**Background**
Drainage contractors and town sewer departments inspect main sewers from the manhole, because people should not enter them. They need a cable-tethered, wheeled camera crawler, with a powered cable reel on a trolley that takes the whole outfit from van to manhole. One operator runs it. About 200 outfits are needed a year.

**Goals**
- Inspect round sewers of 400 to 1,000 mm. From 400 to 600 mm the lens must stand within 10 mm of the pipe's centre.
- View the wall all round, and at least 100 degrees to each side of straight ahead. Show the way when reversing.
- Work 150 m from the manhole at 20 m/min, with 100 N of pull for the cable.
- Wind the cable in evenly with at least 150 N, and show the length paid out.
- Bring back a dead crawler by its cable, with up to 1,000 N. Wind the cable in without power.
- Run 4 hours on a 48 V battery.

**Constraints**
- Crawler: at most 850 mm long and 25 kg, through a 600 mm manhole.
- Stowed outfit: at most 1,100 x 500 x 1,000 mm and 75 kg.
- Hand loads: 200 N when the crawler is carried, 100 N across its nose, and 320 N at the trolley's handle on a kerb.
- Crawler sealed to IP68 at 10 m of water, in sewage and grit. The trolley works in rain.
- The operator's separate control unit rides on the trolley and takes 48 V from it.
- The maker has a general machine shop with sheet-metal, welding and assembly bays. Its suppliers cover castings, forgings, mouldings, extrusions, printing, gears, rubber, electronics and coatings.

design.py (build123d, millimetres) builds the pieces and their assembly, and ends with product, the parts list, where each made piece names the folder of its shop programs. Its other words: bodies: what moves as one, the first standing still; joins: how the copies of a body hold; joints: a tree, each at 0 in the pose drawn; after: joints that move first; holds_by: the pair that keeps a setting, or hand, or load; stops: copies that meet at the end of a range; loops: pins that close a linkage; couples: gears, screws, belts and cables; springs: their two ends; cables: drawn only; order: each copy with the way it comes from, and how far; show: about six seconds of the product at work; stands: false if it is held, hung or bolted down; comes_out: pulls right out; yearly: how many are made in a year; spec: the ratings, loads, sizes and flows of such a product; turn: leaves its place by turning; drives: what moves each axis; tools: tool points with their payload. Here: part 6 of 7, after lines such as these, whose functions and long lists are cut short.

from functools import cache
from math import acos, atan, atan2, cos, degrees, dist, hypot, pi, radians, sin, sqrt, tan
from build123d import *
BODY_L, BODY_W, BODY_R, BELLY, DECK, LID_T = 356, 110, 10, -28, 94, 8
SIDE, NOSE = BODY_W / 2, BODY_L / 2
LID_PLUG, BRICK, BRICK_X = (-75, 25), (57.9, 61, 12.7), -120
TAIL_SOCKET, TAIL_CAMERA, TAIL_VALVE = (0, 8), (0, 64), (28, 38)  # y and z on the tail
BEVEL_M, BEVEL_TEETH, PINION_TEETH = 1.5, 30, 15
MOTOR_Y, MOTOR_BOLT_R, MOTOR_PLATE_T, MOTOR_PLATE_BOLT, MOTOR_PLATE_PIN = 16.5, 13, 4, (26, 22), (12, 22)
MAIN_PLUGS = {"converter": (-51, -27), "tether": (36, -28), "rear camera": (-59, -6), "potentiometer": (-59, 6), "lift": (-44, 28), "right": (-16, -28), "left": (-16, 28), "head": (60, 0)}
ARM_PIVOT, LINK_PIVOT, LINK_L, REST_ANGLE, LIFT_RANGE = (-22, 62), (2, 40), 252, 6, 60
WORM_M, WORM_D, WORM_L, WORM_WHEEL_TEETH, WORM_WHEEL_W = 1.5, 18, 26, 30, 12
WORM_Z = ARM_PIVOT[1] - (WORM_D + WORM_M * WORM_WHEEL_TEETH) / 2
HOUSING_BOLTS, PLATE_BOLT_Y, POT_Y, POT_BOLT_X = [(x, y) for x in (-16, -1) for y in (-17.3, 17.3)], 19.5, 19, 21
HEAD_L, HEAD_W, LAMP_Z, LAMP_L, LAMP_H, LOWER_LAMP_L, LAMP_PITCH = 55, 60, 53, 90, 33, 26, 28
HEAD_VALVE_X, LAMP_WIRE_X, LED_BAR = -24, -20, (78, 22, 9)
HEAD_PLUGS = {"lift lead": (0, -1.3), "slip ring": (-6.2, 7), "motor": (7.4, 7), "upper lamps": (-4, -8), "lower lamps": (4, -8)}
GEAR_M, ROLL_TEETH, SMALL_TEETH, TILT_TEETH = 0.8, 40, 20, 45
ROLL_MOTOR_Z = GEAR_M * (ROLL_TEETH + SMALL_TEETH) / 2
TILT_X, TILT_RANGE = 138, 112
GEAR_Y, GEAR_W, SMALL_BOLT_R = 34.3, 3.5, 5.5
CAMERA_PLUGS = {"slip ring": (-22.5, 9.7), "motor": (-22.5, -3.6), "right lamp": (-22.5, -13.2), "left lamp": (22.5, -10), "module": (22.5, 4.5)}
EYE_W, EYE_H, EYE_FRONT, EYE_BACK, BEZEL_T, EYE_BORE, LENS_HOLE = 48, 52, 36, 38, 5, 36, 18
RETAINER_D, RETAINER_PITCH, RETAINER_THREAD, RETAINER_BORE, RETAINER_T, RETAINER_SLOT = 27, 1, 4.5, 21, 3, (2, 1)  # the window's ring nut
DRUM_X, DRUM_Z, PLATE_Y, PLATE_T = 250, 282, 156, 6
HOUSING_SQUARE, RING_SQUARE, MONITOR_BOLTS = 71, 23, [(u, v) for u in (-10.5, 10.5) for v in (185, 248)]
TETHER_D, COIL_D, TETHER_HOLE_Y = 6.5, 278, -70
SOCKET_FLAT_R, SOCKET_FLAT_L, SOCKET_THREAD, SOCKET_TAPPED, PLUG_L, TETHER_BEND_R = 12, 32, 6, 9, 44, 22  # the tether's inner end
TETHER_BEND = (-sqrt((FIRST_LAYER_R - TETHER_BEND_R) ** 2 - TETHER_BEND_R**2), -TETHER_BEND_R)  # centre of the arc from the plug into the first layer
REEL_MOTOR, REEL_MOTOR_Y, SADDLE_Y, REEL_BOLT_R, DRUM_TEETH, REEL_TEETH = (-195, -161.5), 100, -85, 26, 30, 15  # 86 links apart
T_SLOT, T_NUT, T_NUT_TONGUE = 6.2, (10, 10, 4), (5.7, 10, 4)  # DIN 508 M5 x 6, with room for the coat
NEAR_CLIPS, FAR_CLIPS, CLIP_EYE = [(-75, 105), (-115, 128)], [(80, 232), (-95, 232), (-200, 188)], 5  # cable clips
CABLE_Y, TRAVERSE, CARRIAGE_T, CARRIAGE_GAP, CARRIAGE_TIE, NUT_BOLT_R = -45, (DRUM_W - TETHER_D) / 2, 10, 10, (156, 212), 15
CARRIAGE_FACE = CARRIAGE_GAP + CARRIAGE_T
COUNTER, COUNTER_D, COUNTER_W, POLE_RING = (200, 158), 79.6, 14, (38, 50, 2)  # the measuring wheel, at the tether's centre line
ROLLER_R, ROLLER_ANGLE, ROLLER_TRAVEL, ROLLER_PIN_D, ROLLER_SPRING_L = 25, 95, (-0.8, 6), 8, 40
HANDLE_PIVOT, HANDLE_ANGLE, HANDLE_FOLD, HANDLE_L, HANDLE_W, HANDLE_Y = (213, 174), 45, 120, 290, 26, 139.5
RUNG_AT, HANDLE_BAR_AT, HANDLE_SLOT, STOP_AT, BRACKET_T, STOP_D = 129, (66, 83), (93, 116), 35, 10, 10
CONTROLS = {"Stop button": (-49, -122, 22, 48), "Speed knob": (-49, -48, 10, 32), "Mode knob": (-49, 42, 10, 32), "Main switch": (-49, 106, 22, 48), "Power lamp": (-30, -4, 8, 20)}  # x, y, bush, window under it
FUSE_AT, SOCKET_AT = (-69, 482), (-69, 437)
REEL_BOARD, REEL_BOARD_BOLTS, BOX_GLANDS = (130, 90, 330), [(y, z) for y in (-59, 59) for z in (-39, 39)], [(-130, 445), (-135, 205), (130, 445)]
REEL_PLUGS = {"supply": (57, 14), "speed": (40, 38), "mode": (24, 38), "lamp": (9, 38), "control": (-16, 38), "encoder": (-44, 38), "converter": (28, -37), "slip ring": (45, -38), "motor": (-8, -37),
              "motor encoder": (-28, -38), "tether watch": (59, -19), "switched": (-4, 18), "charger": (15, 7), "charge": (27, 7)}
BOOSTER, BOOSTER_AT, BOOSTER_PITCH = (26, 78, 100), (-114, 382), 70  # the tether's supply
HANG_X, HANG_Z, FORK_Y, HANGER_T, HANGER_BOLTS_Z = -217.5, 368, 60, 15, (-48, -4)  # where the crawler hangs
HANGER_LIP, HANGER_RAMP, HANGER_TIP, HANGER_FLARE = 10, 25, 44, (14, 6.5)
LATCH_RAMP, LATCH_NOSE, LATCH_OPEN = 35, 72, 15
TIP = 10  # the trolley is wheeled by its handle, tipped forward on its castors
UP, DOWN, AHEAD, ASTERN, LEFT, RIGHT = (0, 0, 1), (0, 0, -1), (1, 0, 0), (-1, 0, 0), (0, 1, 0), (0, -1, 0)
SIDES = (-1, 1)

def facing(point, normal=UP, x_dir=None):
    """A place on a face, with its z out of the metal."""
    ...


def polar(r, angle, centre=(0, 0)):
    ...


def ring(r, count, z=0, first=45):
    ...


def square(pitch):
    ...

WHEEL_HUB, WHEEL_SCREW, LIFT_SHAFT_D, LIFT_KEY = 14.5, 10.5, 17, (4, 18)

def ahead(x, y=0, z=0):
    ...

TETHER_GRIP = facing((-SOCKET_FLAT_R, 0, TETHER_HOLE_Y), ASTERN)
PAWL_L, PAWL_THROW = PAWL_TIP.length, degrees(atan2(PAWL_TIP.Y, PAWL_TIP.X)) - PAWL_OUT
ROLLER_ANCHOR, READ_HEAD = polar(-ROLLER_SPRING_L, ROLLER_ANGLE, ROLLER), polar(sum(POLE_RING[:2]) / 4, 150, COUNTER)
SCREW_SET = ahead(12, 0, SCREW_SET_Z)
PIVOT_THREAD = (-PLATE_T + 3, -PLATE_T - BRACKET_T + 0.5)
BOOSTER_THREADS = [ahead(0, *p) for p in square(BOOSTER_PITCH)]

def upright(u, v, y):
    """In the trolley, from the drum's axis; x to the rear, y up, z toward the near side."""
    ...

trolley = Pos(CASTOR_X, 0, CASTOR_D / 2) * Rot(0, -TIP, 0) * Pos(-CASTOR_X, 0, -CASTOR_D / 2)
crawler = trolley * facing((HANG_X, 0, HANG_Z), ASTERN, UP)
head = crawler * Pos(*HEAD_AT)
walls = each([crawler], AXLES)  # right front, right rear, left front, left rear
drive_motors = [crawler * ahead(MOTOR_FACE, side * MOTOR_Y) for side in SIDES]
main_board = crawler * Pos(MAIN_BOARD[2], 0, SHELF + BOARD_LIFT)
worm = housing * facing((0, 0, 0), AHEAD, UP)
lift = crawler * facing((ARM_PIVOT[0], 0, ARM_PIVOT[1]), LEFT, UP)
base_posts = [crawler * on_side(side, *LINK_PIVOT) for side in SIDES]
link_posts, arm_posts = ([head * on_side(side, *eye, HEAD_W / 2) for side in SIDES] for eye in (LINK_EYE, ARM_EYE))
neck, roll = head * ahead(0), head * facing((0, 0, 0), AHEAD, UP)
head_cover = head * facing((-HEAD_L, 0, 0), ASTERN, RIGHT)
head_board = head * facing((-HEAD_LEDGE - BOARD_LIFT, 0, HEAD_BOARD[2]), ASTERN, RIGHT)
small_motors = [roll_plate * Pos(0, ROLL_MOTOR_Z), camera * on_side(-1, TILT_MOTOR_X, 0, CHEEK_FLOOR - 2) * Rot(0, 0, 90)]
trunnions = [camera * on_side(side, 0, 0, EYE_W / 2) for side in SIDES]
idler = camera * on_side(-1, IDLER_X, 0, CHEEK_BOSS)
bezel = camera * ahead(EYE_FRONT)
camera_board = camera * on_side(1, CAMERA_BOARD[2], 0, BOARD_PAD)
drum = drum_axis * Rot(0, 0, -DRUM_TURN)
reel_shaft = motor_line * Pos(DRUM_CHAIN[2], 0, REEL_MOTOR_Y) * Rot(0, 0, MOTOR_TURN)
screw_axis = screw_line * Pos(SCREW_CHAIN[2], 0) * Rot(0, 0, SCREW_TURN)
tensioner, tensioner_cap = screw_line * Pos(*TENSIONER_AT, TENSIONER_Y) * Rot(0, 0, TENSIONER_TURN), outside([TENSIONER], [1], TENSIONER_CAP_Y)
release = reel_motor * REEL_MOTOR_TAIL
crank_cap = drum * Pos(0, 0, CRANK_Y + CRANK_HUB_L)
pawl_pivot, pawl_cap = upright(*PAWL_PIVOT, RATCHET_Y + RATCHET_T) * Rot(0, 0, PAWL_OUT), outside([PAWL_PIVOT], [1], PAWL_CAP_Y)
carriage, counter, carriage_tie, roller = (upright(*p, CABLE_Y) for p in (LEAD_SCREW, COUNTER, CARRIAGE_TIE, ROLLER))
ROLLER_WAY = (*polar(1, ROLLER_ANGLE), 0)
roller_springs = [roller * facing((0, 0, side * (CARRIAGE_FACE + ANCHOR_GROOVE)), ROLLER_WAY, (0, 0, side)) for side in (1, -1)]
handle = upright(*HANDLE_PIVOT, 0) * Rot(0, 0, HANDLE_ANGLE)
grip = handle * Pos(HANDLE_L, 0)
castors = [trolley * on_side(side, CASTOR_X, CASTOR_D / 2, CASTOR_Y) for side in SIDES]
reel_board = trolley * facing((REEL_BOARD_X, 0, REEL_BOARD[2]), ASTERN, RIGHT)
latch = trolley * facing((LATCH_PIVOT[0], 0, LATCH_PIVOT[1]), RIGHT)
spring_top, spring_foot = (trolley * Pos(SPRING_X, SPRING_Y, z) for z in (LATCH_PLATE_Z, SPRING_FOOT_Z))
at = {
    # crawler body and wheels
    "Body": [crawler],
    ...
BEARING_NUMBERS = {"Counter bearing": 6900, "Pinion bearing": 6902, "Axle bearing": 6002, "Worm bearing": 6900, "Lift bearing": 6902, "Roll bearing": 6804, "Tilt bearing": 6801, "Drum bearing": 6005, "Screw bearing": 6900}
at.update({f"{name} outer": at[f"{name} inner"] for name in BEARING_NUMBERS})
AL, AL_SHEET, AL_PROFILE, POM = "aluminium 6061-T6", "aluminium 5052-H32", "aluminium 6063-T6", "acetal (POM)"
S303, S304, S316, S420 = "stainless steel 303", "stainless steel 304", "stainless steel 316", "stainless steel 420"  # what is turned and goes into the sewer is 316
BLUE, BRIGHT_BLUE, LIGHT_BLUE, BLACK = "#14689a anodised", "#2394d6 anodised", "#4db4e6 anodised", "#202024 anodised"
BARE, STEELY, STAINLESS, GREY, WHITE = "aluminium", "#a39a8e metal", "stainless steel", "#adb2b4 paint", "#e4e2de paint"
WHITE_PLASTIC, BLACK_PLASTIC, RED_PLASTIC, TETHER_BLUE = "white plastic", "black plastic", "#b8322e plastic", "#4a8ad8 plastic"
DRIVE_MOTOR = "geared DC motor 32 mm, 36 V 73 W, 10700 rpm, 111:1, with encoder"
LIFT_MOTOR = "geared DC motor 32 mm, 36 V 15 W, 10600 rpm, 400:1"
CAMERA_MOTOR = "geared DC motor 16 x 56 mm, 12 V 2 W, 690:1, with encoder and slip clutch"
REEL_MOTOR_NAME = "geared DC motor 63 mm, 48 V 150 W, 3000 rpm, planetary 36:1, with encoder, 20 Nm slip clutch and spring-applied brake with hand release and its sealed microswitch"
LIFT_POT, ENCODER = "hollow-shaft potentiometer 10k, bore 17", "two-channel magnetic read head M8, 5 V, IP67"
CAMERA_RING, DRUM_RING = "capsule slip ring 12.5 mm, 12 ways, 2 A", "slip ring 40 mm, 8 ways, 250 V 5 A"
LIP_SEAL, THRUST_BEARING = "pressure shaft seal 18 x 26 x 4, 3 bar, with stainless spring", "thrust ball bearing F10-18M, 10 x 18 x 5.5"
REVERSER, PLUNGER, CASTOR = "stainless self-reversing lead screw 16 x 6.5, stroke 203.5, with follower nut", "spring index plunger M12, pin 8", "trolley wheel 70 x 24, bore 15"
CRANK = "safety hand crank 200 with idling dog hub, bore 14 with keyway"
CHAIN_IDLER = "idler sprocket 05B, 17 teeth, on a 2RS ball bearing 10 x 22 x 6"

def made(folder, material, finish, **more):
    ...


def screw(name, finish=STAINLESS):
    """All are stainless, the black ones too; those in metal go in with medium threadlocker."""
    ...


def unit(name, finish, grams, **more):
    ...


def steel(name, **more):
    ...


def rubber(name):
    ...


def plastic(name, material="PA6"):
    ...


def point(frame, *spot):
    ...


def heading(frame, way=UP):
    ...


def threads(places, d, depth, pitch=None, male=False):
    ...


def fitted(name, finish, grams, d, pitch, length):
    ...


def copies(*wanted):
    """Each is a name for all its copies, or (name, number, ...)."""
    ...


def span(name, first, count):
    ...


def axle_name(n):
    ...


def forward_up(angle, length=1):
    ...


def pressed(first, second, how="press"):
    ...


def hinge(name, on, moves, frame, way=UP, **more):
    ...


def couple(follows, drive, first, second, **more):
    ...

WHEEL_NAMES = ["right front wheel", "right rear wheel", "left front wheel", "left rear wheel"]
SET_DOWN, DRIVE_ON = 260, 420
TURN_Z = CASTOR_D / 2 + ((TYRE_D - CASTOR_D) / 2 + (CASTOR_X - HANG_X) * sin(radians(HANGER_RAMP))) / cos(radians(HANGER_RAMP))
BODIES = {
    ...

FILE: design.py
    "fork": copies(
        "Roll spindle", "Roll bearing inner", "Bearing spacer", "Rotary O-ring", "Spindle O-ring", "Spindle screw", "Spindle key", "Roll gear", "Spindle circlip", "Camera slip ring rotor", "Fork", "Fork cover", "Fork seal", "Fork cover screw",
        "Camera socket", "Camera plug", "Spindle bush", "Tilt stop pin",
        "Lamp cap", "Cheek lamp", ("Lamp O-ring", 3, 4), "Lamp cap screw", "Camera board", "Camera board screw", "Tilt bearing outer", "Idler pin", "Idler screw", ("Camera motor", 2), ("Camera motor screw", 3, 4), ("Purge washer", 2), ("Purge screw", 2)),
    "tilt pinion": copies(("Camera motor shaft", 2), ("Camera pinion", 2), ("Camera pinion set screw", 2)),
    "tilt idler": copies("Tilt idler"),
    "camera": copies("Tilt housing", "Drive trunnion", "Wire trunnion", "Trunnion O-ring", "Tilt bearing inner", "Tilt gear", "Tilt magnet", "Camera bezel", "Lens lamp", "Bezel screw", "Window", "Window O-ring", "Window retainer", "Camera module", "Module screw", ("Spigot O-ring", 6)),
}
BODIES["trolley"] = [copy for copy in copies(*at) if not any(copy in body for body in BODIES.values())]


def cable(d, finish, *runs):
    """Each run is a body, its frame, and points along the way."""
    stops = [(body, Vector(point(frame, *spot))) for body, frame, *spots in runs for spot in spots]
    ways = [(stops[min(k + 1, len(stops) - 1)][1] - stops[max(k - 1, 0)][1]).normalized() for k in range(len(stops))]
    return {"d": d, "finish": finish, "through": [[body, list(spot), [round(v, 4) for v in way]] for (body, spot), way in zip(stops, ways)]}


def wired(d, body, frame, *spots, to=None, finish=BLACK_PLASTIC):
    return cable(d, finish, (body, frame, *spots), *[to] * bool(to))


def tether_tail():
    """From the plug on the drum's shaft, over the grommet's saddle, into the first layer."""
    sweep = degrees(atan2(-TETHER_BEND[0], TETHER_BEND[1]))
    bend = [drum * Pos(*TETHER_BEND, TETHER_HOLE_Y) * Rot(0, 0, sweep * k / 4) * Pos(0, TETHER_BEND_R) for k in range(1, 5)]
    return {"d": TETHER_D, "finish": TETHER_BLUE, "through": [["drum", point(spot), heading(spot, ASTERN)] for spot in [drum * Pos(-SOCKET_FLAT_R - PLUG_L, 0, TETHER_HOLE_Y), *bend]]}


def twin(lead, across):
    """A red and a black wire side by side."""
    return [{**lead, "finish": finish, "through": [[body, list(Vector(spot) + Vector(across) * side * lead["d"] / 2), way] for body, spot, way in lead["through"]]} for side, finish in zip(SIDES, (RED_PLASTIC, BLACK_PLASTIC))]


def through_clips(*numbers):
    """A point on each side of these cable clips, from the rear to the front."""
    pairs = [[point(trolley.inverse() * at["Cable clip"][n - 1], x, 0, CLIP_EYE) for x in (-6, 6)] for n in numbers]
    return [spot for pair in pairs for spot in sorted(pair, key=lambda p: (-round(p[0]), p[1]))]


def main_plug(name):
    return "crawler", main_board, (*MAIN_PLUGS[name], 14), (*MAIN_PLUGS[name], 2.8)


def reel_plug(name):
    return "trolley", reel_board, (*REEL_PLUGS[name], 16), (*REEL_PLUGS[name], 2)


def head_plug(name):
    return "head", head_board, (*HEAD_PLUGS[name], 11), (*HEAD_PLUGS[name], 2)


def camera_plug(name):
    """These lie on their sides, with their mouths at the board's ends."""
    x, y = CAMERA_PLUGS[name]
    return "fork", camera_board, (1.25 * x, y, 3.4), (x, y, 2.4)


product = {
    "name": "Sewer camera crawler with reel trolley",
    "yearly": 200,
    "pieces": {
        "Body": made("body", AL, BLUE),
        "Lid": made("lid", AL, STEELY),
        "Lid seal": rubber("O-ring 263 x 2"),
        "Lid screw": screw("ISO10642 M3x14"),
        "Lid connector": fitted("right-angle 17-pin bulkhead connector M12, IP68, with its plug", STAINLESS, 45, 12, 1, 12),
        "Crawler converter": unit("isolated half-brick DC-DC converter, 66 to 160 V in, 36 V 400 W out, with leads", BLACK_PLASTIC, 125),
        "Crawler converter screw": screw("ISO4762 M3x16"),
        "Tether connector": fitted("seven-pin tether socket M20 with its potted plug, IP68, 250 V 10 A, 4.4 kN", STAINLESS, 180, 20, 1.5, 16),
        "Rear camera": fitted("rear camera M24 with LED ring and sapphire window, 12 V 2 W, IP68", STAINLESS, 90, 24, 1.5, 26),
        "Fill valve": fitted("fill valve M8 with 1 bar relief, sealing washer and cap", STAINLESS, 14, 8, 1.25, 11),
        "Axle carrier": made("axle_carrier", AL, BLUE),
        "Axle shim": steel("shim ring DIN 988 25 x 35 x 0.3, chosen from 0.1 to 0.5 for 0.1 of end float"),
        "Carrier screw": screw("ISO10642 M3x10"),
        "Spigot O-ring": rubber("ORING 36x1.5"),
        "Shaft seal": rubber(LIP_SEAL),
        "Outer shaft seal": rubber(LIP_SEAL),
        "Seal sleeve": made("seal_sleeve", S420, STAINLESS),
        "Drive axle": made("drive_axle", S316, STAINLESS),
        "Trailing axle": made("trailing_axle", S316, STAINLESS),
        "Drive key": steel("parallel key DIN 6885 A 4 x 4 x 22"),
        "Short key": steel("parallel key DIN 6885 A 4 x 4 x 10"),
        "Wheel key": steel("stainless parallel key DIN 6885 A 4 x 4 x 16", material=S316),
        "Axle sprocket": steel("sprocket 05B, 13 teeth, bore 12 with keyway"),
        "Wheel chain": steel("roller chain 05B, 80 links with a connecting link", grams=115),
        "Bevel wheel": steel("hardened bevel gear, module 1.5, 30 teeth, bore 12 with keyway"),
        "Axle clip": {"bought": "DIN6799 10"},
        "Motor bulkhead": made("motor_bulkhead", AL, BARE),
        "Bulkhead screw": screw("ISO4762 M5x40"),
        "Toe washer": screw("ISO7089 M5"),
        "Toe screw": screw("ISO4762 M5x16"),
        "Bulkhead pin": {"bought": "ISO2338 4x8"},
        "Diamond pin": steel("diamond locating pin, head 4 x 4, press-fit shank 3 x 4"),
        "Drive motor plate": made("drive_motor_plate", AL, BARE),
        "Drive plate screw": screw("ISO4762 M5x12"),
        "Wear strip": plastic("self-adhesive polymer wear strip 230 x 10 x 3"),
        "Chain shoe": made("chain_shoe", POM, WHITE_PLASTIC),
        "Shoe pin": steel("headed pin ISO 2341 A 4 x 35"),
        "Shoe screw": screw("ISO4762 M4x30"),
        "Shoe nut": screw("ISO4035 M4"),
        "Drive motor": unit(DRIVE_MOTOR, "steel", 480, threads=threads(ring(MOTOR_BOLT_R, 4), 3, 7.2)),
        "Drive motor shaft": unit(DRIVE_MOTOR, "steel", 12),
        "Drive motor screw": screw("ISO10642 M3x10"),
        "Bevel pinion": steel("hardened bevel pinion, module 1.5, 15 teeth, hub 15 x 20, D bore 8"),
        "Wheel flange": made("wheel_flange", AL, BARE),
        "Wheel pin": {"bought": "ISO2338 6x20", "finish": STAINLESS},
        "Hub": made("hub", AL, WHITE),
        "Tyre": made("tyre", "rubber NR", "black rubber"),
        "Wheel screw": screw("ISO4762 M5x12", "blackened steel"),
        "End cap": made("end_cap", S316, STAINLESS),
        "Axle screw": screw("ISO10642 M5x12"),
        "Main board": made("main_board", "FR4", "green"),
        "Board spacer": plastic("nylon spacer 3.2 x 6 x 8"),
        "Main board screw": screw("ISO4762 M3x16"),
        "Worm housing": made("worm_housing", AL, BARE),
        "Worm housing screw": screw("ISO4762 M4x30"),
        "Worm": made("worm", "steel C45", "steel"),
        "Worm shim": steel("shim ring DIN 988 14 x 20 x 0.5, made up from 0.2 to 0.8 for 0.1 of end float"),
        "Thrust bearing": unit(THRUST_BEARING, "steel", 4),
        "Thrust bearing seat": unit(THRUST_BEARING, "steel", 2),
        "Lift motor plate": made("lift_motor_plate", AL, BARE),
        "Lift motor": unit(LIFT_MOTOR, "steel", 330, threads=threads(ring(MOTOR_BOLT_R + 0.5, 4), 3, 7.2)),
        "Lift motor shaft": unit(LIFT_MOTOR, "steel", 4),
        "Lift motor screw": screw("ISO10642 M3x10"),
        "Motor plate screw": screw("ISO4762 M3x10"),
        "Worm wheel": {"bought": "throated worm wheel, module 1.5, 30 teeth, for an 18 mm worm, bore 17 with keyway", "finish": "bronze", "material": "phosphor bronze",
                       "threads": threads([Rot(0, 0, 45) * ahead(15, 0, WHEEL_SCREW)], 4, 6.5)},
        "Worm wheel set screw": screw("ISO4026 M4x6"),
        "Lift shaft": made("lift_shaft", S316, STAINLESS),
        "Lift key": steel("parallel key DIN 6885 A 5 x 5 x 18"),
        "Lift potentiometer": unit(LIFT_POT, BLACK_PLASTIC, 10),
        "Lift potentiometer rotor": unit(LIFT_POT, WHITE_PLASTIC, 2),
        "Potentiometer screw": screw("ISO4762 M3x10"),
        "Lift boss": made("lift_boss", AL, BLUE),
        "Boss O-ring": rubber("ORING 32x1.5"),
        "Boss screw": screw("ISO10642 M3x8"),
        "Lift arm": made("lift_arm", S304, STEELY),
        "Arm keeper": made("arm_keeper", S304, STAINLESS),
        "Shaft end screw": screw("ISO10642 M5x12"),
        "Keeper screw": screw("ISO10642 M3x10"),
        "Arm clamp screw": screw("ISO4762 M3x12"),
        "Lift link": made("lift_link", S304, STEELY),
        "Pivot bush": plastic("acetal plain bush 10 x 12 x 6", POM),
        "Base post": made("base_post", S316, STAINLESS),
        "Link post": made("link_post", S316, STAINLESS),
        "Arm post": made("arm_post", S316, STAINLESS),
        "Base post screw": screw("ISO10642 M5x20"),
        "Link post screw": screw("ISO10642 M5x45"),
        "Arm post screw": screw("ISO10642 M5x55"),
        "Hoop bracket": made("hoop_bracket", AL, BLUE),
        "Hoop bracket screw": screw("ISO4762 M5x20"),
        "Hoop": made("hoop", S304, STAINLESS),
        "Hoop screw": screw("ISO7380 M4x14"),
        "Head block": made("head_block", AL, BRIGHT_BLUE),
        "Head cover": made("head_cover", S304, STAINLESS),
        "Head seal": rubber("O-ring 79 x 1.5"),
        "Head cover screw": screw("ISO10642 M3x8"),
        "Head connector": fitted("17-pin bulkhead connector M12, IP68, with its plug", STAINLESS, 30, 12, 1, 7),
        "Motor can": made("motor_can", S316, STAINLESS),
        "Head board": made("head_board", "FR4", "green"),
        "Head board spacer": plastic("nylon spacer 2.7 x 5 x 8"),
        "Head board screw": screw("ISO4762 M2.5x14"),
        "Lamp bar": unit("potted LED bar with three lenses, 12 V 9 W, driver inside", "clear", 35),
        "Lamp O-ring": rubber("ORING 4x1.5"),
        "Lamp bezel": made("lamp_bezel", AL, BARE),
        "Lamp screw": screw("ISO10642 M3x18"),
        "Wire way plug": screw("ISO4026 M5x5"),
        "Purge washer": {"bought": "NYLON M6"},
        "Purge screw": screw("ISO7380 M6x8"),
        "Neck": made("neck", S316, STAINLESS),
        "Neck screw": screw("ISO4762 M3x12"),
        "Bearing spacer": made("bearing_spacer", S303, STAINLESS),
        "Roll spindle": made("roll_spindle", S316, STAINLESS),
        "Rotary O-ring": rubber("ORING 20x1.5"),
        "Spindle O-ring": rubber("ORING 19x1.5"),
        "Spindle screw": screw("ISO4026 M4x12"),
        "Camera socket": unit("keyed eight-way socket insert 12 mm, 2 A, with crimp contacts", BLACK_PLASTIC, 2),
        "Camera plug": unit("keyed eight-way plug insert 12 mm, 2 A, with lead", BLACK_PLASTIC, 3),
        "Spindle bush": rubber("rubber bush 8 x 11 x 6"),
        "Spindle key": steel("parallel key DIN 6885 A 3 x 3 x 8"),
        "Roll gear": made("roll_gear", "brass C360", "brass"),
        "Spindle circlip": steel("circlip DIN 471 20 x 1.2", material="spring steel"),
        "Roll motor plate": made("roll_motor_plate", S304, STAINLESS),
        "Roll plate screw": screw("ISO4762 M2.5x6"),
        "Camera slip ring": unit(CAMERA_RING, BLACK_PLASTIC, 9),
        "Camera slip ring rotor": unit(CAMERA_RING, BLACK_PLASTIC, 2),
        "Slip ring screw": screw("ISO4762 M2x4"),
        "Camera motor": unit(CAMERA_MOTOR, "steel", 58, threads=threads(ring(SMALL_BOLT_R, 2, 0, 0), 2, 4.8)),
        "Camera motor shaft": unit(CAMERA_MOTOR, "steel", 1),
        "Camera motor screw": screw("ISO10642 M2x5"),
        "Camera pinion": made("camera_pinion", "brass C360", "brass"),
        "Camera pinion set screw": screw("ISO4026 M2x3"),
        "Fork": made("fork", AL, BRIGHT_BLUE),
        "Fork cover": made("fork_cover", AL, LIGHT_BLUE),
        "Fork seal": rubber("O-ring 100 x 1.5"),
        "Fork cover screw": screw("ISO7380 M2.5x8"),
        "Lamp cap": made("lamp_cap", AL, BLACK),
        "Cheek lamp": unit("potted LED lamp with two lenses, 12 V 6 W, driver inside", "clear", 7),
        "Lamp cap screw": screw("ISO4762 M2.5x12"),
        "Camera board": made("camera_board", "FR4", "green"),
        "Camera board screw": screw("ISO4762 M2x5"),
        "Tilt housing": made("tilt_housing", AL, BRIGHT_BLUE),
        "Drive trunnion": made("drive_trunnion", S316, STAINLESS),
        "Wire trunnion": made("wire_trunnion", S316, STAINLESS),
        "Trunnion O-ring": rubber("ORING 9.3x1.5"),
        "Tilt gear": made("tilt_gear", "brass C360", "brass"),
        "Tilt stop pin": {"bought": "ISO2338 3x8"},
        "Tilt magnet": {"bought": "MAGNET 6x3"},
        "Tilt idler": made("tilt_idler", "brass C360", "brass"),
        "Idler pin": made("idler_pin", S303, STAINLESS),
        "Idler screw": screw("ISO10642 M2.5x10"),
        "Camera bezel": made("camera_bezel", AL, BARE, threads=threads([Pos(0, 0, BEZEL_T)], RETAINER_D, RETAINER_THREAD, RETAINER_PITCH)),
        "Bezel screw": screw("ISO10642 M2.5x10"),
        "Lens lamp": unit("potted LED ring 30 x 42 with eight lenses, 12 V 3 W", "clear", 4),
        "Window": unit("sapphire window 25.4 x 3", "clear", 6, material="glass"),
        "Window O-ring": rubber("ORING 20x1.5"),

        "Window retainer": made("window_retainer", S316, STAINLESS, threads=threads([Pos(0, 0, RETAINER_T)], RETAINER_D, RETAINER_T, RETAINER_PITCH, male=True)),
        "Camera module": unit("block camera 1920 x 1080, 10x zoom, 12 V 3 W", BLACK_PLASTIC, 80),
        "Module screw": screw("ISO4762 M2x6"),
        "Near plate": made("near_plate", AL, GREY),
        "Far plate": made("far_plate", AL, GREY),
        "Front base bar": made("front_base_bar", AL, BARE),
        "Middle base bar": made("middle_base_bar", AL, BARE),
        "Rear base bar": made("rear_base_bar", AL, BARE),
        "Top bar": made("top_bar", AL, BARE),
        "Rail": made("rail", AL_PROFILE, BARE),
        "Rail screw": screw("ISO7380 M5x20"),
        "Upper box bar": made("upper_box_bar", AL, BARE),
        "Lower box bar": made("lower_box_bar", AL, BARE),
        "Base screw": screw("ISO4762 M5x20"),
        "Tie rod": made("tie_rod", S304, STAINLESS),
        "Bar screw": screw("ISO10642 M5x16", "blackened steel"),
        "Rod screw": screw("ISO10642 M5x16"),
        "Box bar screw": screw("ISO10642 M4x14"),
        "Housing screw": screw("ISO10642 M4x14"),
        "Near plate screw": screw("ISO10642 M4x14"),
        "Monitor post": made("monitor_post", AL, BARE),
        "Monitor clamp": fitted("monitor swivel clamp with M8 stud", STAINLESS, 120, 8, 1.25, 11),
        "Foot": unit("rubber foot 35 x 41 with steel washer", "black rubber", 40, material="rubber NR"),
        "Foot screw": screw("ISO4762 M6x20"),
        "Anchor eye": made("anchor_eye", AL, BARE),
        "Anchor screw": screw("ISO4762 M5x16"),
        "Drum shaft": made("drum_shaft", S303, STAINLESS, threads=threads([TETHER_GRIP], 12, SOCKET_TAPPED, 1)),
        "Drum core": made("drum_core", AL, BARE),
        "Core pin": {"bought": "ISO2338 4x8", "finish": STAINLESS},
        "Drum connector": fitted("seven-pin push-pull socket M12 with its face seal and the tether's inner plug, IP68, 250 V 7 A", STAINLESS, 35, 12, 1, SOCKET_THREAD),
        "Core grommet": made("core_grommet", "PA12", BLACK_PLASTIC),
        "Tether coil": unit("six-core tether cable 6.5 mm, two cores of 1 mm2 and two pairs, with screen and aramid braid, 200 m, 300 V, 4.4 kN", TETHER_BLUE, 9800, material="TPU"),
        "Drum stay": made("drum_stay", AL, BARE),
        "Drum flange": made("drum_flange", AL_SHEET, BLACK),
        "Stay screw": screw("ISO10642 M5x14", "blackened steel"),
        "Drum hub": made("drum_hub", AL, BARE),
        "Drum hub screw": screw("ISO10642 M5x10"),
        "Near drum key": steel("parallel key DIN 6885 A 8 x 7 x 18"),
        "Far drum key": steel("parallel key DIN 6885 A 8 x 7 x 32"),
        "Drum sprocket": steel("sprocket 05B, 30 teeth, bore 25 with keyway"),
        "Traverse sprocket": steel("sprocket 05B, 18 teeth, bore 14 with keyway"),
        "Drum spacer": steel("stainless spacer sleeve 25 x 32 x 12", material=S304),
        "Drum shim": steel("shim ring DIN 988 25 x 35 x 0.5"),
        "Flange cover": made("flange_cover", "PET", "clear"),
        "Ratchet wheel": made("ratchet_wheel", S420, STAINLESS),
        "Ratchet washer": screw("ISO7089 M14"),
        "Pawl": made("pawl", S420, STAINLESS),
        "Pawl post": made("pawl_post", S303, STAINLESS),
        "Pawl stop": {"bought": "ISO2338 6x14", "finish": STAINLESS},
        "Pawl screw": screw("ISO10642 M5x12"),
        "Near housing": made("near_housing", AL, BARE),
        "Far housing": made("far_housing", AL, BARE),
        "Drum slip ring": unit(DRUM_RING, BLACK_PLASTIC, 60, threads=threads([facing((*p, 0), DOWN) for p in square(RING_SQUARE)], 4, 9)),
        "Drum slip ring rotor": unit(DRUM_RING, BLACK_PLASTIC, 8),
        "Drum shaft bush": rubber("rubber bush 12 x 16 x 12"),
        "Crank key": steel("parallel key DIN 6885 A 5 x 5 x 28"),
        "Crank hub": unit(CRANK, "steel", 80),
        "Crank": unit(CRANK, BLACK_PLASTIC, 110),
        "Crank screw": screw("ISO10642 M5x12"),
        "Reel motor": unit(REEL_MOTOR_NAME, "#6d7076 paint", 3900, threads=threads(ring(REEL_BOLT_R, 4), 5, 12)),
        "Reel motor shaft": unit(REEL_MOTOR_NAME, "steel", 50),
        "Brake lever": unit(REEL_MOTOR_NAME, "blackened steel", 50),
        "Brake switch": unit(REEL_MOTOR_NAME, BLACK_PLASTIC, 4),
        "Reel motor stand": made("reel_motor_stand", AL, BARE),
        "Reel motor saddle": made("reel_motor_saddle", AL, BARE),
        "Stand washer": screw("heavy washer DIN 7349 5.3 x 15 x 2"),
        "Stand screw": screw("ISO4762 M5x25"),
        "Chain adjusting screw": screw("ISO4762 M5x30"),
        "Reel motor screw": screw("ISO4762 M5x20"),
        "Motor sprocket": steel("sprocket 05B, 15 teeth, bore 14 with keyway", threads=threads([ahead(15, 0, 8.7)], 4, 5.7)),
        "Motor key": steel("parallel key DIN 6885 A 5 x 5 x 12"),
        "Sprocket set screw": screw("ISO4026 M4x6"),
        "Drum chain": steel("roller chain 05B, 86 links with a connecting link", grams=125),
        "Traverse chain": steel("roller chain 05B, 78 links with a connecting link", grams=113),
        "Upper drum guard": made("upper_drum_guard", "PA12", BLACK_PLASTIC),
        "Lower drum guard": made("lower_drum_guard", "PA12", BLACK_PLASTIC),
        "Upper traverse guard": made("upper_traverse_guard", "PA12", BLACK_PLASTIC),
        "Lower traverse guard": made("lower_traverse_guard", "PA12", BLACK_PLASTIC),
        "Guard screw": screw("TAPPING 3.5x16"),
        "Traverse guard screw": screw("ISO4762 M4x20"),
        "Cable clip": unit("self-adhesive cable clip 6 mm", BLACK_PLASTIC, 1, material="PA6"),
        "Near bracket": made("near_bracket", AL, BARE, threads=threads([Pos(0, 0, BRACKET_T)], 12, BRACKET_T, 1.5)),
        "Far bracket": made("far_bracket", AL, BARE, threads=threads([Pos(0, 0, BRACKET_T)], 12, BRACKET_T, 1.5)),
        "Reversing screw": unit(REVERSER, STAINLESS, 420, material=S316),
        "Screw shim": steel("shim ring DIN 988 16 x 22 x 1, made up from 0.1 to 1.9 for 0.1 of end float"),
        "Screw sprocket": steel("sprocket 05B, 18 teeth, bore 10 with keyway", threads=threads([SCREW_SET], 3, 5.6)),
        "Screw spacer": steel("stainless spacer sleeve 10 x 13 x 21.5", material=S304),
        "Screw key": steel("parallel key DIN 6885 A 3 x 3 x 10"),
        "Traverse set screw": screw("ISO4026 M3x6"),
        "Carriage": made("carriage", AL, BLACK),
        "Carriage pin": made("carriage_pin", S303, STAINLESS),
        "Carriage spacer": steel("stainless spacer sleeve 10 x 13 x 20", material=S304),
        "Wheel spacer": steel("stainless spacer sleeve 10 x 13 x 4", material=S304),
        "Carriage screw": screw("ISO10642 M5x12"),
        "Reversing nut": unit(REVERSER, "bronze", 55, material="phosphor bronze"),
        "Nut screw": screw("ISO4762 M3x12"),
        "Guide bush": plastic("acetal plain bush 12 x 14 x 10", POM),
        "Length encoder": fitted(ENCODER, STAINLESS, 12, 8, 1, CARRIAGE_T),
        "Measuring wheel": made("measuring_wheel", AL, BARE),
        "Pole ring": unit("magnetic pole ring 38 x 50 x 2, 25 pole pairs", BLACK_PLASTIC, 6),
        "Roller post": made("roller_post", S303, STAINLESS),
        "Cable roller": made("cable_roller", POM, WHITE_PLASTIC),
        "Roller anchor": fitted("grooved spring anchor M4", STAINLESS, 3, 4, 0.7, 8),
        "Roller spring": unit("tension spring 0.8 x 8, free length 30, 0.48 N/mm, 2 N initial tension", STAINLESS, 2, material=S304),
        "Handle arm": made("handle_arm", S304, STAINLESS),
        "Handle bar": made("handle_bar", AL, BARE),
        "Handle rod": made("handle_rod", S304, STAINLESS),
        "Handle screw": screw("ISO10642 M5x16"),
        "Grip flange": made("grip_flange", POM, WHITE_PLASTIC),
        "Grip tube": made("grip_tube", POM, WHITE_PLASTIC),
        "Handle pivot": made("handle_pivot", S303, STAINLESS, threads=threads([Pos(0, 0, PIVOT_THREAD[0])], 12, PIVOT_THREAD[0] - PIVOT_THREAD[1], 1.5, male=True)),
        "Handle stop": {"bought": "ISO2338 10x16", "finish": STAINLESS},
        "Index plunger": fitted(PLUNGER, STAINLESS, 18, 12, 1.5, 15.5),
        "Index plunger pin": unit(PLUNGER, BLACK_PLASTIC, 20, material="stainless steel 303"),
        "Box shell": made("box_shell", AL_SHEET, GREY),
        "Box top": made("box_top", AL, BARE),
        "Box floor": made("box_floor", AL, BARE),
        "Control panel": made("control_panel", AL_SHEET, WHITE),
        "Panel screw": screw("ISO7380 M4x10", "blackened steel"),
        "Button nut": unit("ring nut M22 x 1.5", BLACK_PLASTIC, 2, threads=threads([Pos(0, 0, 5)], 22, 5, 1.5)),
        "Contact block": unit("contact block for a 22 mm button, make and break, 60 V DC 4 A", BLACK_PLASTIC, 20),
        "Speed potentiometer": unit("potentiometer 24 mm, 10k, bush M10", "steel", 18, threads=threads([Pos(0, 0, 7)], 10, 7, 0.75, male=True)),
        "Mode switch": unit("rotary switch 24 mm, three positions, bush M10", BLACK_PLASTIC, 14, threads=threads([Pos(0, 0, 7)], 10, 7, 0.75, male=True)),
        "Knob nut": unit("panel nut M10 x 0.75", "brass", 2, threads=threads([Pos(0, 0, 2.5)], 10, 2.5, 0.75)),
        "Lamp nut": unit("panel nut M8 x 0.75", "brass", 1, threads=threads([Pos(0, 0, 2.5)], 8, 2.5, 0.75)),
        "Stop button": fitted("latching emergency stop button 22 mm", RED_PLASTIC, 35, 22, 1.5, 10),
        "Speed knob": unit("push-on knob 31 mm for a knurled 6 mm shaft", BLACK_PLASTIC, 10),
        "Mode knob": unit("push-on knob 31 mm for a knurled 6 mm shaft", BLACK_PLASTIC, 10),
        "Main switch": fitted("latching main switch button 22 mm", RED_PLASTIC, 25, 22, 1.5, 10),
        "Power lamp": fitted("panel lamp 8 mm, 48 V 0.3 W", "#e0a020 plastic", 6, 8, 0.75, 14),
        "Box screw": screw("ISO4762 M5x25"),
        "Box front": made("box_front", AL, GREY),
        "Box front screw": screw("ISO10642 M5x20"),
        "Kick strip": made("kick_strip", AL, GREY),
        "Kick strip screw": screw("ISO10642 M3x14"),
        "Edge seal": unit("self-adhesive sealing strip 2 x 2.5", "black rubber", 2, material="rubber EPDM"),
        "Fuse holder": fitted("panel fuse holder with 20 A 80 V fuse", BLACK_PLASTIC, 22, 20, 1.5, 12),
        "Capped socket": fitted("six-pin control socket M20 with dust cap, IP67", "#3b8fd0 plastic", 25, 20, 1.5, 12),
        "Socket nut": unit("lock nut M20 x 1.5", "brass", 7, threads=threads([Pos(0, 0, 5)], 20, 5, 1.5)),
        "Charging socket": fitted("two-pin charging socket M16 with dust cap, IP67, 10 A", BLACK_PLASTIC, 18, 16, 1.5, 12),
        "Charging socket nut": unit("lock nut M16 x 1.5", "brass", 5, threads=threads([Pos(0, 0, 5)], 16, 5, 1.5)),
        "Box gland": fitted("cable gland M12, 3 to 6.5 mm", BLACK_PLASTIC, 5, 12, 1.5, 8),
        "Gland nut": unit("lock nut M12 x 1.5", "brass", 3, threads=threads([Pos(0, 0, 4)], 12, 4, 1.5)),
        "Battery": unit("lithium-ion battery 48 V 12 Ah, 25 A, with protection board, thermistor and charging lead", "#2456a0 plastic", 3400),
        "Battery strap": made("battery_strap", AL_SHEET, BARE),
        "Battery pad": unit("self-adhesive foam pad 200 x 30 x 3", "black rubber", 3, material="foam"),
        "Strap nut": {"bought": "CLINCH M4"},
        "Strap screw": screw("ISO7380 M4x6"),
        "Tether converter": unit("potted, isolated DC-DC converter, 48 V in, 120 V 500 W out, current-limited, with remote on-off and leads", BARE, 480, threads=threads(BOOSTER_THREADS, 3, 8)),
        "Tether converter screw": screw("ISO7380 M3x8"),
        "Contactor": unit("DC contactor 80 V 50 A, coil 48 V 2 W with suppressor", BLACK_PLASTIC, 130),
        "Contactor nut": {"bought": "CLINCH M4"},
        "Contactor screw": screw("ISO7380 M4x6"),
        "Reel board": made("reel_board", "FR4", "green"),
        "Reel board standoff": {"bought": "STANDOFF M3x10"},
        "Reel board screw": screw("ISO4762 M3x10"),
        "Castor bracket": made("castor_bracket", AL, WHITE),
        "Castor screw": screw("ISO10642 M5x16", "blackened steel"),
        "Castor axle": made("castor_axle", S303, STAINLESS),
        "Castor spacer": plastic("nylon spacer 15 x 20 x 20"),
        "Castor centre": unit(CASTOR, WHITE_PLASTIC, 60, material="PA6"),
        "Castor tread": unit(CASTOR, "black rubber", 25, material="TPU"),
        "Hanger fork": made("hanger_fork", AL, BARE),
        "Hanger screw": screw("ISO4762 M6x20"),
        "Latch block": made("latch_block", POM, BLACK_PLASTIC),
        "Latch block screw": screw("ISO4762 M4x16"),
        "Latch rod": made("latch_rod", S304, STAINLESS),
        "Latch stop": {"bought": "ISO2338 8x24", "finish": STAINLESS},
        "Latch arm": made("latch_arm", S304, STAINLESS),
        "Latch plate": made("latch_plate", AL, BARE),
        "Spring anchor": fitted("grooved spring anchor M4", STAINLESS, 3, 4, 0.7, 8),
        "Latch spring": unit("tension spring 1.2 x 11, free length 54, 0.64 N/mm, with crossed loops", STAINLESS, 9, material=S304),  # 19 N shut, 42 N open
        "Latch rod screw": screw("ISO7380 M5x14"),
        "Latch plate screw": screw("ISO7380 M4x12"),
        "Tensioner nut": unit("stainless T-slot nut DIN 508 M5 x 6", STAINLESS, 4, material=S304, threads=threads([Pos(0, 0, T_NUT_TONGUE[2])], 5, T_NUT[2] + T_NUT_TONGUE[2])),
        "Tensioner post": made("tensioner_post", S303, STAINLESS),
        "Tensioner bearing": unit(CHAIN_IDLER, "steel", 4),
        "Tensioner sprocket": unit(CHAIN_IDLER, "steel", 40),
        "Tensioner screw": screw("ISO10642 M5x35"),
        **{f"{name} {race}": {"bought": f"BEARING {number}"} for name, number in BEARING_NUMBERS.items() for race in ("inner", "outer")},
    },
    "bodies": BODIES,
    "joins": [
        *pressed(["Axle bearing inner"], [axle_name(n) for n in (1, 2, 3, 4)]), *pressed(["Wheel pin"], ["Wheel flange"]), *pressed(["Tyre"], ["Hub"], "glue"),
        *pressed(["Shaft seal"], ["Axle carrier", "Lift boss"]), *pressed(["Outer shaft seal"], ["Axle carrier", "Lift boss"]),
        *pressed([span("Seal sleeve", 1, 4)], [axle_name(n) for n in (1, 2, 3, 4)]), *pressed([("Seal sleeve", 5, 6)], ["Lift shaft"]),
        *pressed(["Pinion bearing inner"], ["Bevel pinion"]), *pressed(["Bulkhead pin", "Diamond pin"], ["Motor bulkhead"]), *pressed(["Shoe pin"], ["Chain shoe"]), *pressed(["Wear strip"], ["Body"], "glue"),
        *pressed(["Axle clip"], [axle_name(n) for n in (1, 2, 3, 4)], "snap"), *pressed(["Spindle circlip"], ["Roll spindle"], "snap"),
        *pressed(["Worm bearing inner", "Thrust bearing"], ["Worm"]), *pressed(["Lift bearing inner"], ["Lift shaft"]), *pressed(["Lift potentiometer rotor"], ["Lift shaft"]),
        *pressed([("Pivot bush", 1, 2, 7, 8)], ["Lift arm", "Handle arm"]), *pressed([span("Pivot bush", 3, 4)], ["Lift link"]),
        *pressed(["Roll bearing inner"], ["Roll spindle"]), *pressed(["Roll bearing outer"], ["Neck"]), *pressed(["Motor can"], ["Head cover"], "glue"),
        *pressed(["Spindle bush", "Camera socket"], ["Roll spindle"]), *pressed(["Camera slip ring rotor"], ["Spindle bush"]), *pressed(["Camera plug", "Tilt stop pin"], ["Fork"]),  # the rotor floats in its bush, and pulls out
        *pressed(["Tilt magnet"], ["Tilt housing"], "glue"), *pressed(["Lens lamp"], ["Camera bezel"], "glue"),
        *pressed(["Drive trunnion", "Wire trunnion"], ["Tilt housing"]), *pressed(["Tilt bearing inner"], ["Drive trunnion", "Wire trunnion"]), *pressed(["Tilt bearing outer"], ["Fork"]), *pressed(["Tilt gear"], ["Drive trunnion"]),
        *pressed(["Drum bearing inner"], ["Drum shaft"]), *pressed(["Drum shaft bush"], ["Drum shaft"]), *pressed(["Drum slip ring rotor"], ["Drum shaft bush"]), *pressed(["Core pin"], ["Drum flange"]),
        *pressed(["Screw bearing inner"], ["Reversing screw"]), *pressed(["Guide bush"], ["Carriage"]), *pressed(["Counter bearing outer"], ["Measuring wheel"]), *pressed(["Pole ring"], ["Measuring wheel"], "glue"),
        *pressed(["Contact block"], ["Stop button", "Main switch"]), *pressed(["Speed knob", "Mode knob"], ["Speed potentiometer", "Mode switch"]),
        *pressed(["Handle stop"], ["Near bracket", "Far bracket"]), *pressed(["Grip flange"], ["Grip tube"]), *pressed(["Strap nut", "Contactor nut"], ["Box shell"]), *pressed(["Reel board standoff"], ["Box shell"]), *pressed(["Edge seal"], ["Box shell"], "glue"),
        *pressed(["Battery pad"], ["Battery strap"], "glue"), *pressed([("Cable clip", 1, 2)], ["Near plate"], "glue"), *pressed([span("Cable clip", 3, 3)], ["Far plate"], "glue"),
        *pressed([("Cable clip", 6)], [("Top bar", 2)], "glue"), *pressed(["Flange cover"], ["Drum flange"], "glue"),
        *pressed(["Pawl post", "Pawl stop"], ["Far plate"]), *pressed(["Latch stop"], [("Hanger fork", 2, 4)]),
    ],
    "joints": [
        hinge("tip", "near castor", "trolley", castors[0], DOWN, holds_by="hand"),
        hinge("drum", "trolley", "drum", drum),
        hinge("reel rotor", "trolley", "reel rotor", reel_shaft),
        hinge("crank", "trolley", "crank", crank_cap, holds_by="hand"),
        hinge("pawl", "trolley", "pawl", pawl_pivot, range=[0, PAWL_THROW], holds_by="hand"),
        hinge("brake lever", "trolley", "brake lever", release, DOWN, range=[0, 30], holds_by=["Brake lever-1", "Reel motor-1"]),
        hinge("reversing screw", "trolley", "reversing screw", screw_axis),
        hinge("tensioner sprocket", "trolley", "tensioner sprocket", tensioner),
        {"name": "traverse", "type": "slide", "on": "trolley", "moves": "carriage", "at": point(carriage), "axis": heading(screw_axis), "range": [-TRAVERSE - CABLE_Y, TRAVERSE - CABLE_Y]},
        hinge("measuring wheel", "carriage", "measuring wheel", counter),
        {"name": "roller lift", "type": "slide", "on": "carriage", "moves": "roller post", "at": point(roller), "axis": heading(roller, ROLLER_WAY), "range": list(ROLLER_TRAVEL), "holds_by": "load"},  # it rides on the tether
        hinge("cable roller", "roller post", "cable roller", roller),
        {"name": "plunger", "type": "slide", "on": "trolley", "moves": "plunger", "at": point(at["Index plunger"][0]), "axis": heading(trolley, LEFT), "range": [0, 6], "holds_by": "hand"},
        hinge("handle", "trolley", "handle", handle, DOWN, range=[0, HANDLE_FOLD], after={"plunger": 6}, holds_by=["Index plunger pin-1", "Handle arm-2"]),
        hinge("grip", "handle", "grip", grip),
        hinge("far castor", "trolley", "far castor", castors[1]),
        hinge("latch", "trolley", "latch", latch, DOWN, range=[0, LATCH_OPEN]),  # lifted by hand; its spring shuts it
        # at work the reel stands on its feet, with its handle locked out over the manhole, and the crawler goes down and up on a rope hook, not on the drum.
        {"name": "hanger", "type": "turn-slide", "on": "trolley", "moves": "crawler", "at": point(trolley, HANG_X, 0, TURN_Z), "axis": heading(trolley, forward_up(HANGER_RAMP)), "about": heading(trolley, forward_up(45 + HANGER_RAMP / 2)),
         "range": {"slide": [0, SET_DOWN + DRIVE_ON], "turn": [0, 180]}, "after": {"tip": TIP, "latch": LATCH_OPEN, "hanger.slide": SET_DOWN}, "comes_out": True, "holds_by": "hand"},
        *[hinge(name, "crawler", name, wall, DOWN if n < 2 else UP) for n, (name, wall) in enumerate(zip(WHEEL_NAMES, walls))],
        hinge("right pinion", "crawler", "right pinion", drive_motors[0]),
        hinge("left pinion", "crawler", "left pinion", drive_motors[1]),
        hinge("lift", "crawler", "arms", lift, DOWN, range=[0, LIFT_RANGE]),
        hinge("worm", "crawler", "worm", worm),
        hinge("head level", "arms", "head", arm_posts[0]),
        hinge("right link", "crawler", "right link", base_posts[0]),
        hinge("left link", "crawler", "left link", base_posts[1], DOWN),
        hinge("roll", "head", "fork", roll),
        hinge("roll pinion", "head", "roll pinion", small_motors[0]),
        hinge("tilt", "fork", "camera", trunnions[0], range=[-TILT_RANGE, TILT_RANGE]),
        hinge("tilt idler", "fork", "tilt idler", idler),
        hinge("tilt pinion", "fork", "tilt pinion", small_motors[1]),
    ],
    "loops": [{"between": [name, "head"], "at": point(post), "axis": heading(post)} for name, post in zip(("right link", "left link"), link_posts)],
    "stops": [
        {"joint": "pawl", "at": 0, "between": ["Pawl-1", "Pawl stop-1"]},
        {"joint": "pawl", "at": PAWL_THROW, "between": ["Pawl-1", "Ratchet wheel-1"]},
        {"joint": "handle", "at": 0, "between": ["Handle arm-1", "Handle stop-1"]},
        {"joint": "handle", "at": HANDLE_FOLD, "between": ["Handle arm-1", "Handle stop-2"]},
        {"joint": "latch", "at": 0, "between": ["Latch plate-1", "Box front-1"]},
        {"joint": "latch", "at": LATCH_OPEN, "between": ["Latch arm-1", "Latch stop-1"]},
        *[{"joint": "tilt", "at": end * TILT_RANGE, "between": ["Tilt gear-1", "Tilt stop pin-1"]} for end in SIDES],
        *[{"joint": "roller lift", "at": end, "between": ["Roller post-1", "Carriage-1"]} for end in ROLLER_TRAVEL],
    ],
    "springs": [{"copy": "Latch spring-1", "from": ["latch", point(spring_top)], "to": ["trolley", point(spring_foot)]},
                *[{"copy": f"Roller spring-{n}", "from": ["roller post", point(top)], "to": ["carriage", point(top, 0, 0, -ROLLER_SPRING_L)]} for n, top in enumerate(roller_springs, 1)]],
    "couples": [
        couple("right pinion", "right front wheel", "Bevel pinion-1", "Bevel wheel-1", ratio=-BEVEL_TEETH / PINION_TEETH),
        couple("left pinion", "left front wheel", "Bevel pinion-2", "Bevel wheel-2", ratio=BEVEL_TEETH / PINION_TEETH),
        couple("right rear wheel", "right front wheel", "Axle sprocket-2", "Axle sprocket-1", belt="Wheel chain-1"),
        couple("left rear wheel", "left front wheel", "Axle sprocket-4", "Axle sprocket-3", belt="Wheel chain-2"),
        couple("worm", "lift", "Worm-1", "Worm wheel-1", ratio=-WORM_WHEEL_TEETH),
        couple("roll pinion", "roll", "Camera pinion-1", "Roll gear-1", ratio=-ROLL_TEETH / SMALL_TEETH),
        couple("tilt idler", "tilt", "Tilt idler-1", "Tilt gear-1", ratio=-1),
        couple("tilt pinion", "tilt idler", "Camera pinion-2", "Tilt idler-1", ratio=-TILT_TEETH / SMALL_TEETH),
        couple("reel rotor", "drum", "Motor sprocket-1", "Drum sprocket-1", belt="Drum chain-1"),
        couple("reversing screw", "drum", "Screw sprocket-1", "Traverse sprocket-1", belt="Traverse chain-1"),
        couple("tensioner sprocket", "drum", "Tensioner sprocket-1", "Traverse sprocket-1", belt="Traverse chain-1"),
        couple("traverse", "reversing screw", "Reversing nut-1", "Reversing screw-1", ratio=TETHER_D / 360, unit=True),
    ],
    "drives": [
        *[{"joint": name, "by": [f"Drive motor-{n}", f"Drive motor shaft-{n}"], "rated": 9, "peak": 14, "speed": 289} for n, name in ((1, "right front wheel"), (2, "left front wheel"))],
        {"joint": "lift", "by": ["Lift motor-1", "Lift motor shaft-1"], "rated": 18, "peak": 25, "speed": 5.3},
        {"joint": "roll", "by": ["Camera motor-1", "Camera motor shaft-1"], "rated": 0.9, "peak": 1.1, "speed": 40},
        {"joint": "tilt", "by": ["Camera motor-2", "Camera motor shaft-2"], "rated": 0.5, "peak": 1.1, "speed": 35},
        {"joint": "drum", "by": ["Reel motor-1", "Reel motor shaft-1"], "rated": 27, "peak": 38, "speed": 250, "brake": True},  # 200 N on the full drum winds the tether in
    ],
    "tools": [{"on": "Camera bezel-1", "at": point(bezel, 0, 0, BEZEL_T), "payload_kg": 0.4}],  # a clip-on laser or lamp
    # 48 V 20 A (17 A at most, on a low battery): battery, fuse, contactor, reel board (30 A plug). Main switch, stop button and the brake lever's switch are in the contactor's coil: it cuts drum and tether alike, and the brake falls in.
    #   Reel board: H-bridge with shunt for the drum motor (4 A; its clutch slips at 6 A), brake output, the motor's encoder, the tether converter's feed (10 A, fused at 12 A).
    #   The two encoders give the coil's radius, so the current sets the pull: a light drag while the crawler draws tether, and at most 200 N when winding in, under what shifts the trolley.
    # 48 V 3 A, fused, from the main switch ahead of the stop button, so that the length count lasts: logic, length encoder, knobs, lamp, and the control socket (own 2 A fuse). 12 V 0.5 A from it for gate drivers and video.
    # Charging, 4 A: its own two-pin socket, through a 5 A fuse and a blocking diode on the reel board, so that its contacts are dead.
    # 120 V 4.2 A, floating: tether converter in the box; through the drum's slip ring, hollow shaft and the tether's two thick cores (7 ohms there and back). With all drives at their limits it gives 3.3 A, and 97 V arrive.
    #   The reel board switches it off when a core leaks 0.2 mA to screen, hull or water, or when the crawler is unplugged and stops answering.
    #   One pair carries CAN, the other balanced video from a driver on the main board to an equalising receiver on the reel board; the screen is the signal ground.
    # 36 V 11 A (7.9 A at most): converter under the crawler's lid; one driver each on the main board for both wheel motors (2.2 A, limited to 3.2) and the lift motor (limited to 0.3 A), with inputs for their encoders and the lift potentiometer.
    # 12 V 5 A: converter on the main board; rear camera, and through the lift lead and the head board's plugs the lamp bars, the roll motor (driver on the main board) and the camera's slip ring. Video has its own return.
    #   Camera board: driver for the tilt motor (0.5 A), switch for the cheek and lens lamps, feed for the camera module. Its accelerometer gives the roll's true angle, its Hall switch the tilt's zero.
    # 3.3 V and 5 V: regulators on the boards, for controller, CAN, inclinometer and the sensor of the hull's 0.7 bar gas fill. The crawler stops 0.5 s after it loses data.
    "cables": [
        cable(TETHER_D, TETHER_BLUE,
              ("carriage", upright(0, 0, CABLE_Y), (*polar(COIL_D / 2 + 1, 104), 0), (80, 165, 0)), ("carriage", counter, *[(*polar(COUNTER_D / 2, angle), 0) for angle in (105, ROLLER_ANGLE)], (24, 44, 0)),
              ("trolley", trolley, (497, -50, 504), (488, -76, 548), (425, -90, 580), (350, -90, 583), (135, -90, 580), (0, -89, 563), (-120, -90, 553), (-215, -88, 535),
               (-285, -86, 455), (-322, -86, 350), (-330, -80, 240), (-302, -64, 150), (-278, -38, 93)),
              ("crawler", crawler, (-NOSE - 97, -12, 28), (-NOSE - 72, *TAIL_SOCKET), (-NOSE - 60, *TAIL_SOCKET))),
        wired(4, "drum", drum, (0, 0, -121), (1, 0, TETHER_HOLE_Y - 20), (1, 0, TETHER_HOLE_Y - 7), (SOCKET_THREAD - SOCKET_FLAT_R, 0, TETHER_HOLE_Y)),  # slip ring, socket
        tether_tail(),
        wired(4, "trolley", trolley, (-35, -90, 232), (-35, -90, 260), (-62, -100, 400), (-69, -105, 465), (-69, -130, 482), finish=RED_PLASTIC),  # battery, fuse
        wired(3.5, "trolley", trolley, (-72, -130, 487), (-75, -100, 487), (-70, 0, 468), (-52, 90, 465), (-49, 102, 485), finish=RED_PLASTIC),  # fuse, main switch
        wired(3.5, "trolley", trolley, (-45, 110, 485), (-42, 95, 455), (-42, 0, 450), (-45, -100, 455), (-49, -118, 485), finish=RED_PLASTIC),  # main switch, stop button
        # Two cores of the reel motor's lead take the coil's current from the stop button to the brake's switch, and back to the coil
        wired(2, "trolley", trolley, (-45, -126, 485), (-45, -132, 462), (-44, -146, 400), (-40, -146, 260), (-30, -141, 214), (-10, -137, 205), finish=RED_PLASTIC),
        *twin(wired(1.6, "trolley", release, (15, 14, 3.2), (6, 19, 3.2), (-4, 34, 3.2), (-9, 46, 2), (-10, 55, -7)), heading(release, (0.6, 0.8, 0))),
        wired(2, "trolley", trolley, (-10, -133, 205), (-30, -124, 214), (-60, -114, 256), (-66, 0, 285), (-66, 78, 352), (-58, 94, 376), (-45, 100, 372), (-42, 100, 352), finish=RED_PLASTIC),
        wired(3.5, "trolley", trolley, (-42, 100, 308), (-42, 96, 270), (-40, 70, 232)),  # coil, battery
        wired(4, "trolley", trolley, (-66, -130, 477), (-78, -100, 474), (-80, 60, 440), (-36, 122, 385), (-26, 124, 352), finish=RED_PLASTIC),  # fuse, contactor
        wired(4, "trolley", trolley, (-24, 102, 352), (-30, 96, 380), (-54, 40, 384), (-50, -50, 352), to=reel_plug("supply"), finish=RED_PLASTIC),  # from the contactor
        wired(3.5, "trolley", trolley, (-53, 110, 485), (-56, 96, 440), (-62, 10, 345), (-44, -14, 320), to=reel_plug("switched"), finish=RED_PLASTIC),  # from the main switch
        wired(4, "trolley", trolley, (-35, -70, 232), (-35, -70, 260), (-38, -62, 320), to=reel_plug("supply")),  # from the battery
        *[wired(3, "trolley", trolley, (*CONTROLS[knob_name][:2], 503), (*CONTROLS[knob_name][:2], 475), (-38, y, 400), to=reel_plug(name)) for knob_name, name, y in (("Speed knob", "speed", -42), ("Mode knob", "mode", -12))],
        wired(2, "trolley", trolley, (*CONTROLS["Power lamp"][:2], 505), (*CONTROLS["Power lamp"][:2], 480), (-31, -7, 400), to=reel_plug("lamp")),
        wired(4, "trolley", trolley, (SOCKET_AT[0], -142, SOCKET_AT[1]), (SOCKET_AT[0], -115, SOCKET_AT[1]), (-56, -10, 410), to=reel_plug("control")),
        wired(4, "trolley", trolley, (SOCKET_AT[0], 142, SOCKET_AT[1]), (SOCKET_AT[0], 122, 435), (-74, 80, 390), (-56, -8, 342), to=reel_plug("charger")),
        wired(4, "trolley", trolley, (-56, -30, 232), (-58, -30, 270), (-50, -28, 330), to=reel_plug("charge")),  # the battery's charging lead
        wired(5.5, "trolley", trolley, (DRUM_X - 20, -142, DRUM_Z), (214, -142, DRUM_Z), (195, -142, 303), (208, -146, 350), *through_clips(1, 2), (114, -148, 428), (96, -145, 444), (55, -138, 448),
              (22, *BOX_GLANDS[0]), (-8, *BOX_GLANDS[0]), (-34, -128, 436), (-42, -105, 340), (-42, -64, 295), to=reel_plug("slip ring")),
        wired(4, "trolley", trolley, (-16, -98, BOOSTER_AT[1] + BOOSTER[2] / 2), (-20, -102, 446), (-26, -116, 452), (-20, -128, 447), (-5, *BOX_GLANDS[0])),  # the converter's output enters the sheath of the slip ring's lead at its gland
        wired(4, "trolley", trolley, (-12, -92, BOOSTER_AT[1] - BOOSTER[2] / 2), (-14, -88, 290), (-28, -60, 270), (-38, -34, 282), to=reel_plug("converter")),
        wired(3, "trolley", trolley, (-20, -82, BOOSTER_AT[1] - BOOSTER[2] / 2), (-24, -80, 318), (-34, -68, 312), to=reel_plug("tether watch")),
        wired(6, "trolley", trolley, (45, -133, 163), (44, -134, 185), (22, *BOX_GLANDS[1]), (-8, *BOX_GLANDS[1]), (-32, -130, 222), (-48, -100, 262), (-48, -12, 280), to=reel_plug("motor")),
        wired(3, "trolley", trolley, (-10, *BOX_GLANDS[1]), (-24, -131, 228), (-36, -102, 254), (-44, -50, 256), (-46, 14, 276), to=reel_plug("motor encoder")),  # the encoder's four cores leave the motor's lead at its gland
        cable(3.5, BLACK_PLASTIC, ("carriage", upright(*READ_HEAD, CABLE_Y + CARRIAGE_FACE), (0, 4.5, -6), (-3, 25, -7), (-8, 75, -20), (-24, 102, -50)),
              ("trolley", trolley, *through_clips(6), (376, 134, 548), (360, 147, 522), *through_clips(3, 4, 5), (34, 138, 452), (22, *BOX_GLANDS[2]), (-8, *BOX_GLANDS[2]), (-26, 128, 443), (-42, 105, 425), (-40, 56, 380)), reel_plug("encoder")),
        wired(3.5, "crawler", crawler, (-162, *TAIL_SOCKET), (-150, -6, 7), (-128, -26, 30), (-70, -26, 70), (-20, -25, 86), (90, -24, 83), to=main_plug("tether")),

        wired(4, "crawler", crawler, (-162, -4, TAIL_SOCKET[1]), (-153, -12, 12), (-152, -22, 45), (-142, -22, 68), (BRICK_X - 15, -8, 74), (BRICK_X - 15, -4, DECK - BRICK[2])),  # 120 V, with slack to lift the lid
        wired(4, "crawler", crawler, (BRICK_X + 15, -6, DECK - BRICK[2]), (BRICK_X + 17, -14, 71), (-70, -34, 72), (-20, -34, 84), (10, -30, 81), to=main_plug("converter")),  # 36 V
        wired(3, "crawler", crawler, (-152, *TAIL_CAMERA), (-135, 0, 63), (-95, -3, 64), (-60, -14, 80), (-20, -14, 87), (4, -9, 80), to=main_plug("rear camera")),
        *[wired(3.5, "crawler", crawler, (-12, side * 26, 10), (-11, side * 29, 17), (-8, side * 30, 28), (-3, side * 33, 50), (10, side * 37, 70), (44, side * 33, 76), to=main_plug(name)) for side, name in zip(SIDES, ("right", "left"))],
        wired(3, "crawler", crawler, (-144, 0, WORM_Z), (-153, 7, 34), (-140, 22, 44), (-70, 31, 68), (-20, 30, 79), (17, 28, 77), to=main_plug("lift")),
        wired(2, "crawler", crawler, (-8, POT_Y, 66), (4, 14, 72), to=main_plug("potentiometer")),
        wired(4.5, "crawler", crawler, (*LID_PLUG, 90), (-68, 26, 80), (-40, 27, 86), (20, 18, 87), (115, 3, 84), to=main_plug("head")),
        cable(6, BLACK_PLASTIC, ("crawler", crawler, (LID_PLUG[0] + 30, LID_PLUG[1], 112), (LID_PLUG[0] + 45, LID_PLUG[1], 112)), ("arms", crawler, (75, 22, 112)), ("head", head_cover, (0, LAMP_Z - 2, 35), (0, LAMP_Z - 2, 20))),  # lift lead
        wired(4.5, "head", head, (-51, 0, LAMP_Z - 2), (-46, 0, LAMP_Z - 2.5), to=head_plug("lift lead")),
        *twin(wired(1.2, "head", head, (-LED_BAR[2], 0, LAMP_Z), (-17, 0, LAMP_Z), (-21, 1, 48), (-21, 3, 38), (-26, 4, 33.8), (-36, 4, 34.5), to=head_plug("upper lamps")), heading(head, LEFT)),
        *twin(wired(1.2, "head", head, (-LED_BAR[2], 0, -LAMP_Z), (-17, 0, -LAMP_Z), (LAMP_WIRE_X, 0, -48), (LAMP_WIRE_X, 0, -28), (-26, -5, -18), (-34, -14, 0), (-42, -12, 32), to=head_plug("lower lamps")), heading(head, LEFT)),
        wired(2, "head", head, (-50, -5, ROLL_MOTOR_Z + 6), (-49, -11, 38), (-45, -11, 52), to=head_plug("motor")),
        wired(3, "head", head, (-39, 0, 0), (-48, 4, 1), (-47, 13, 15), (-46, 12, 48), to=head_plug("slip ring")),
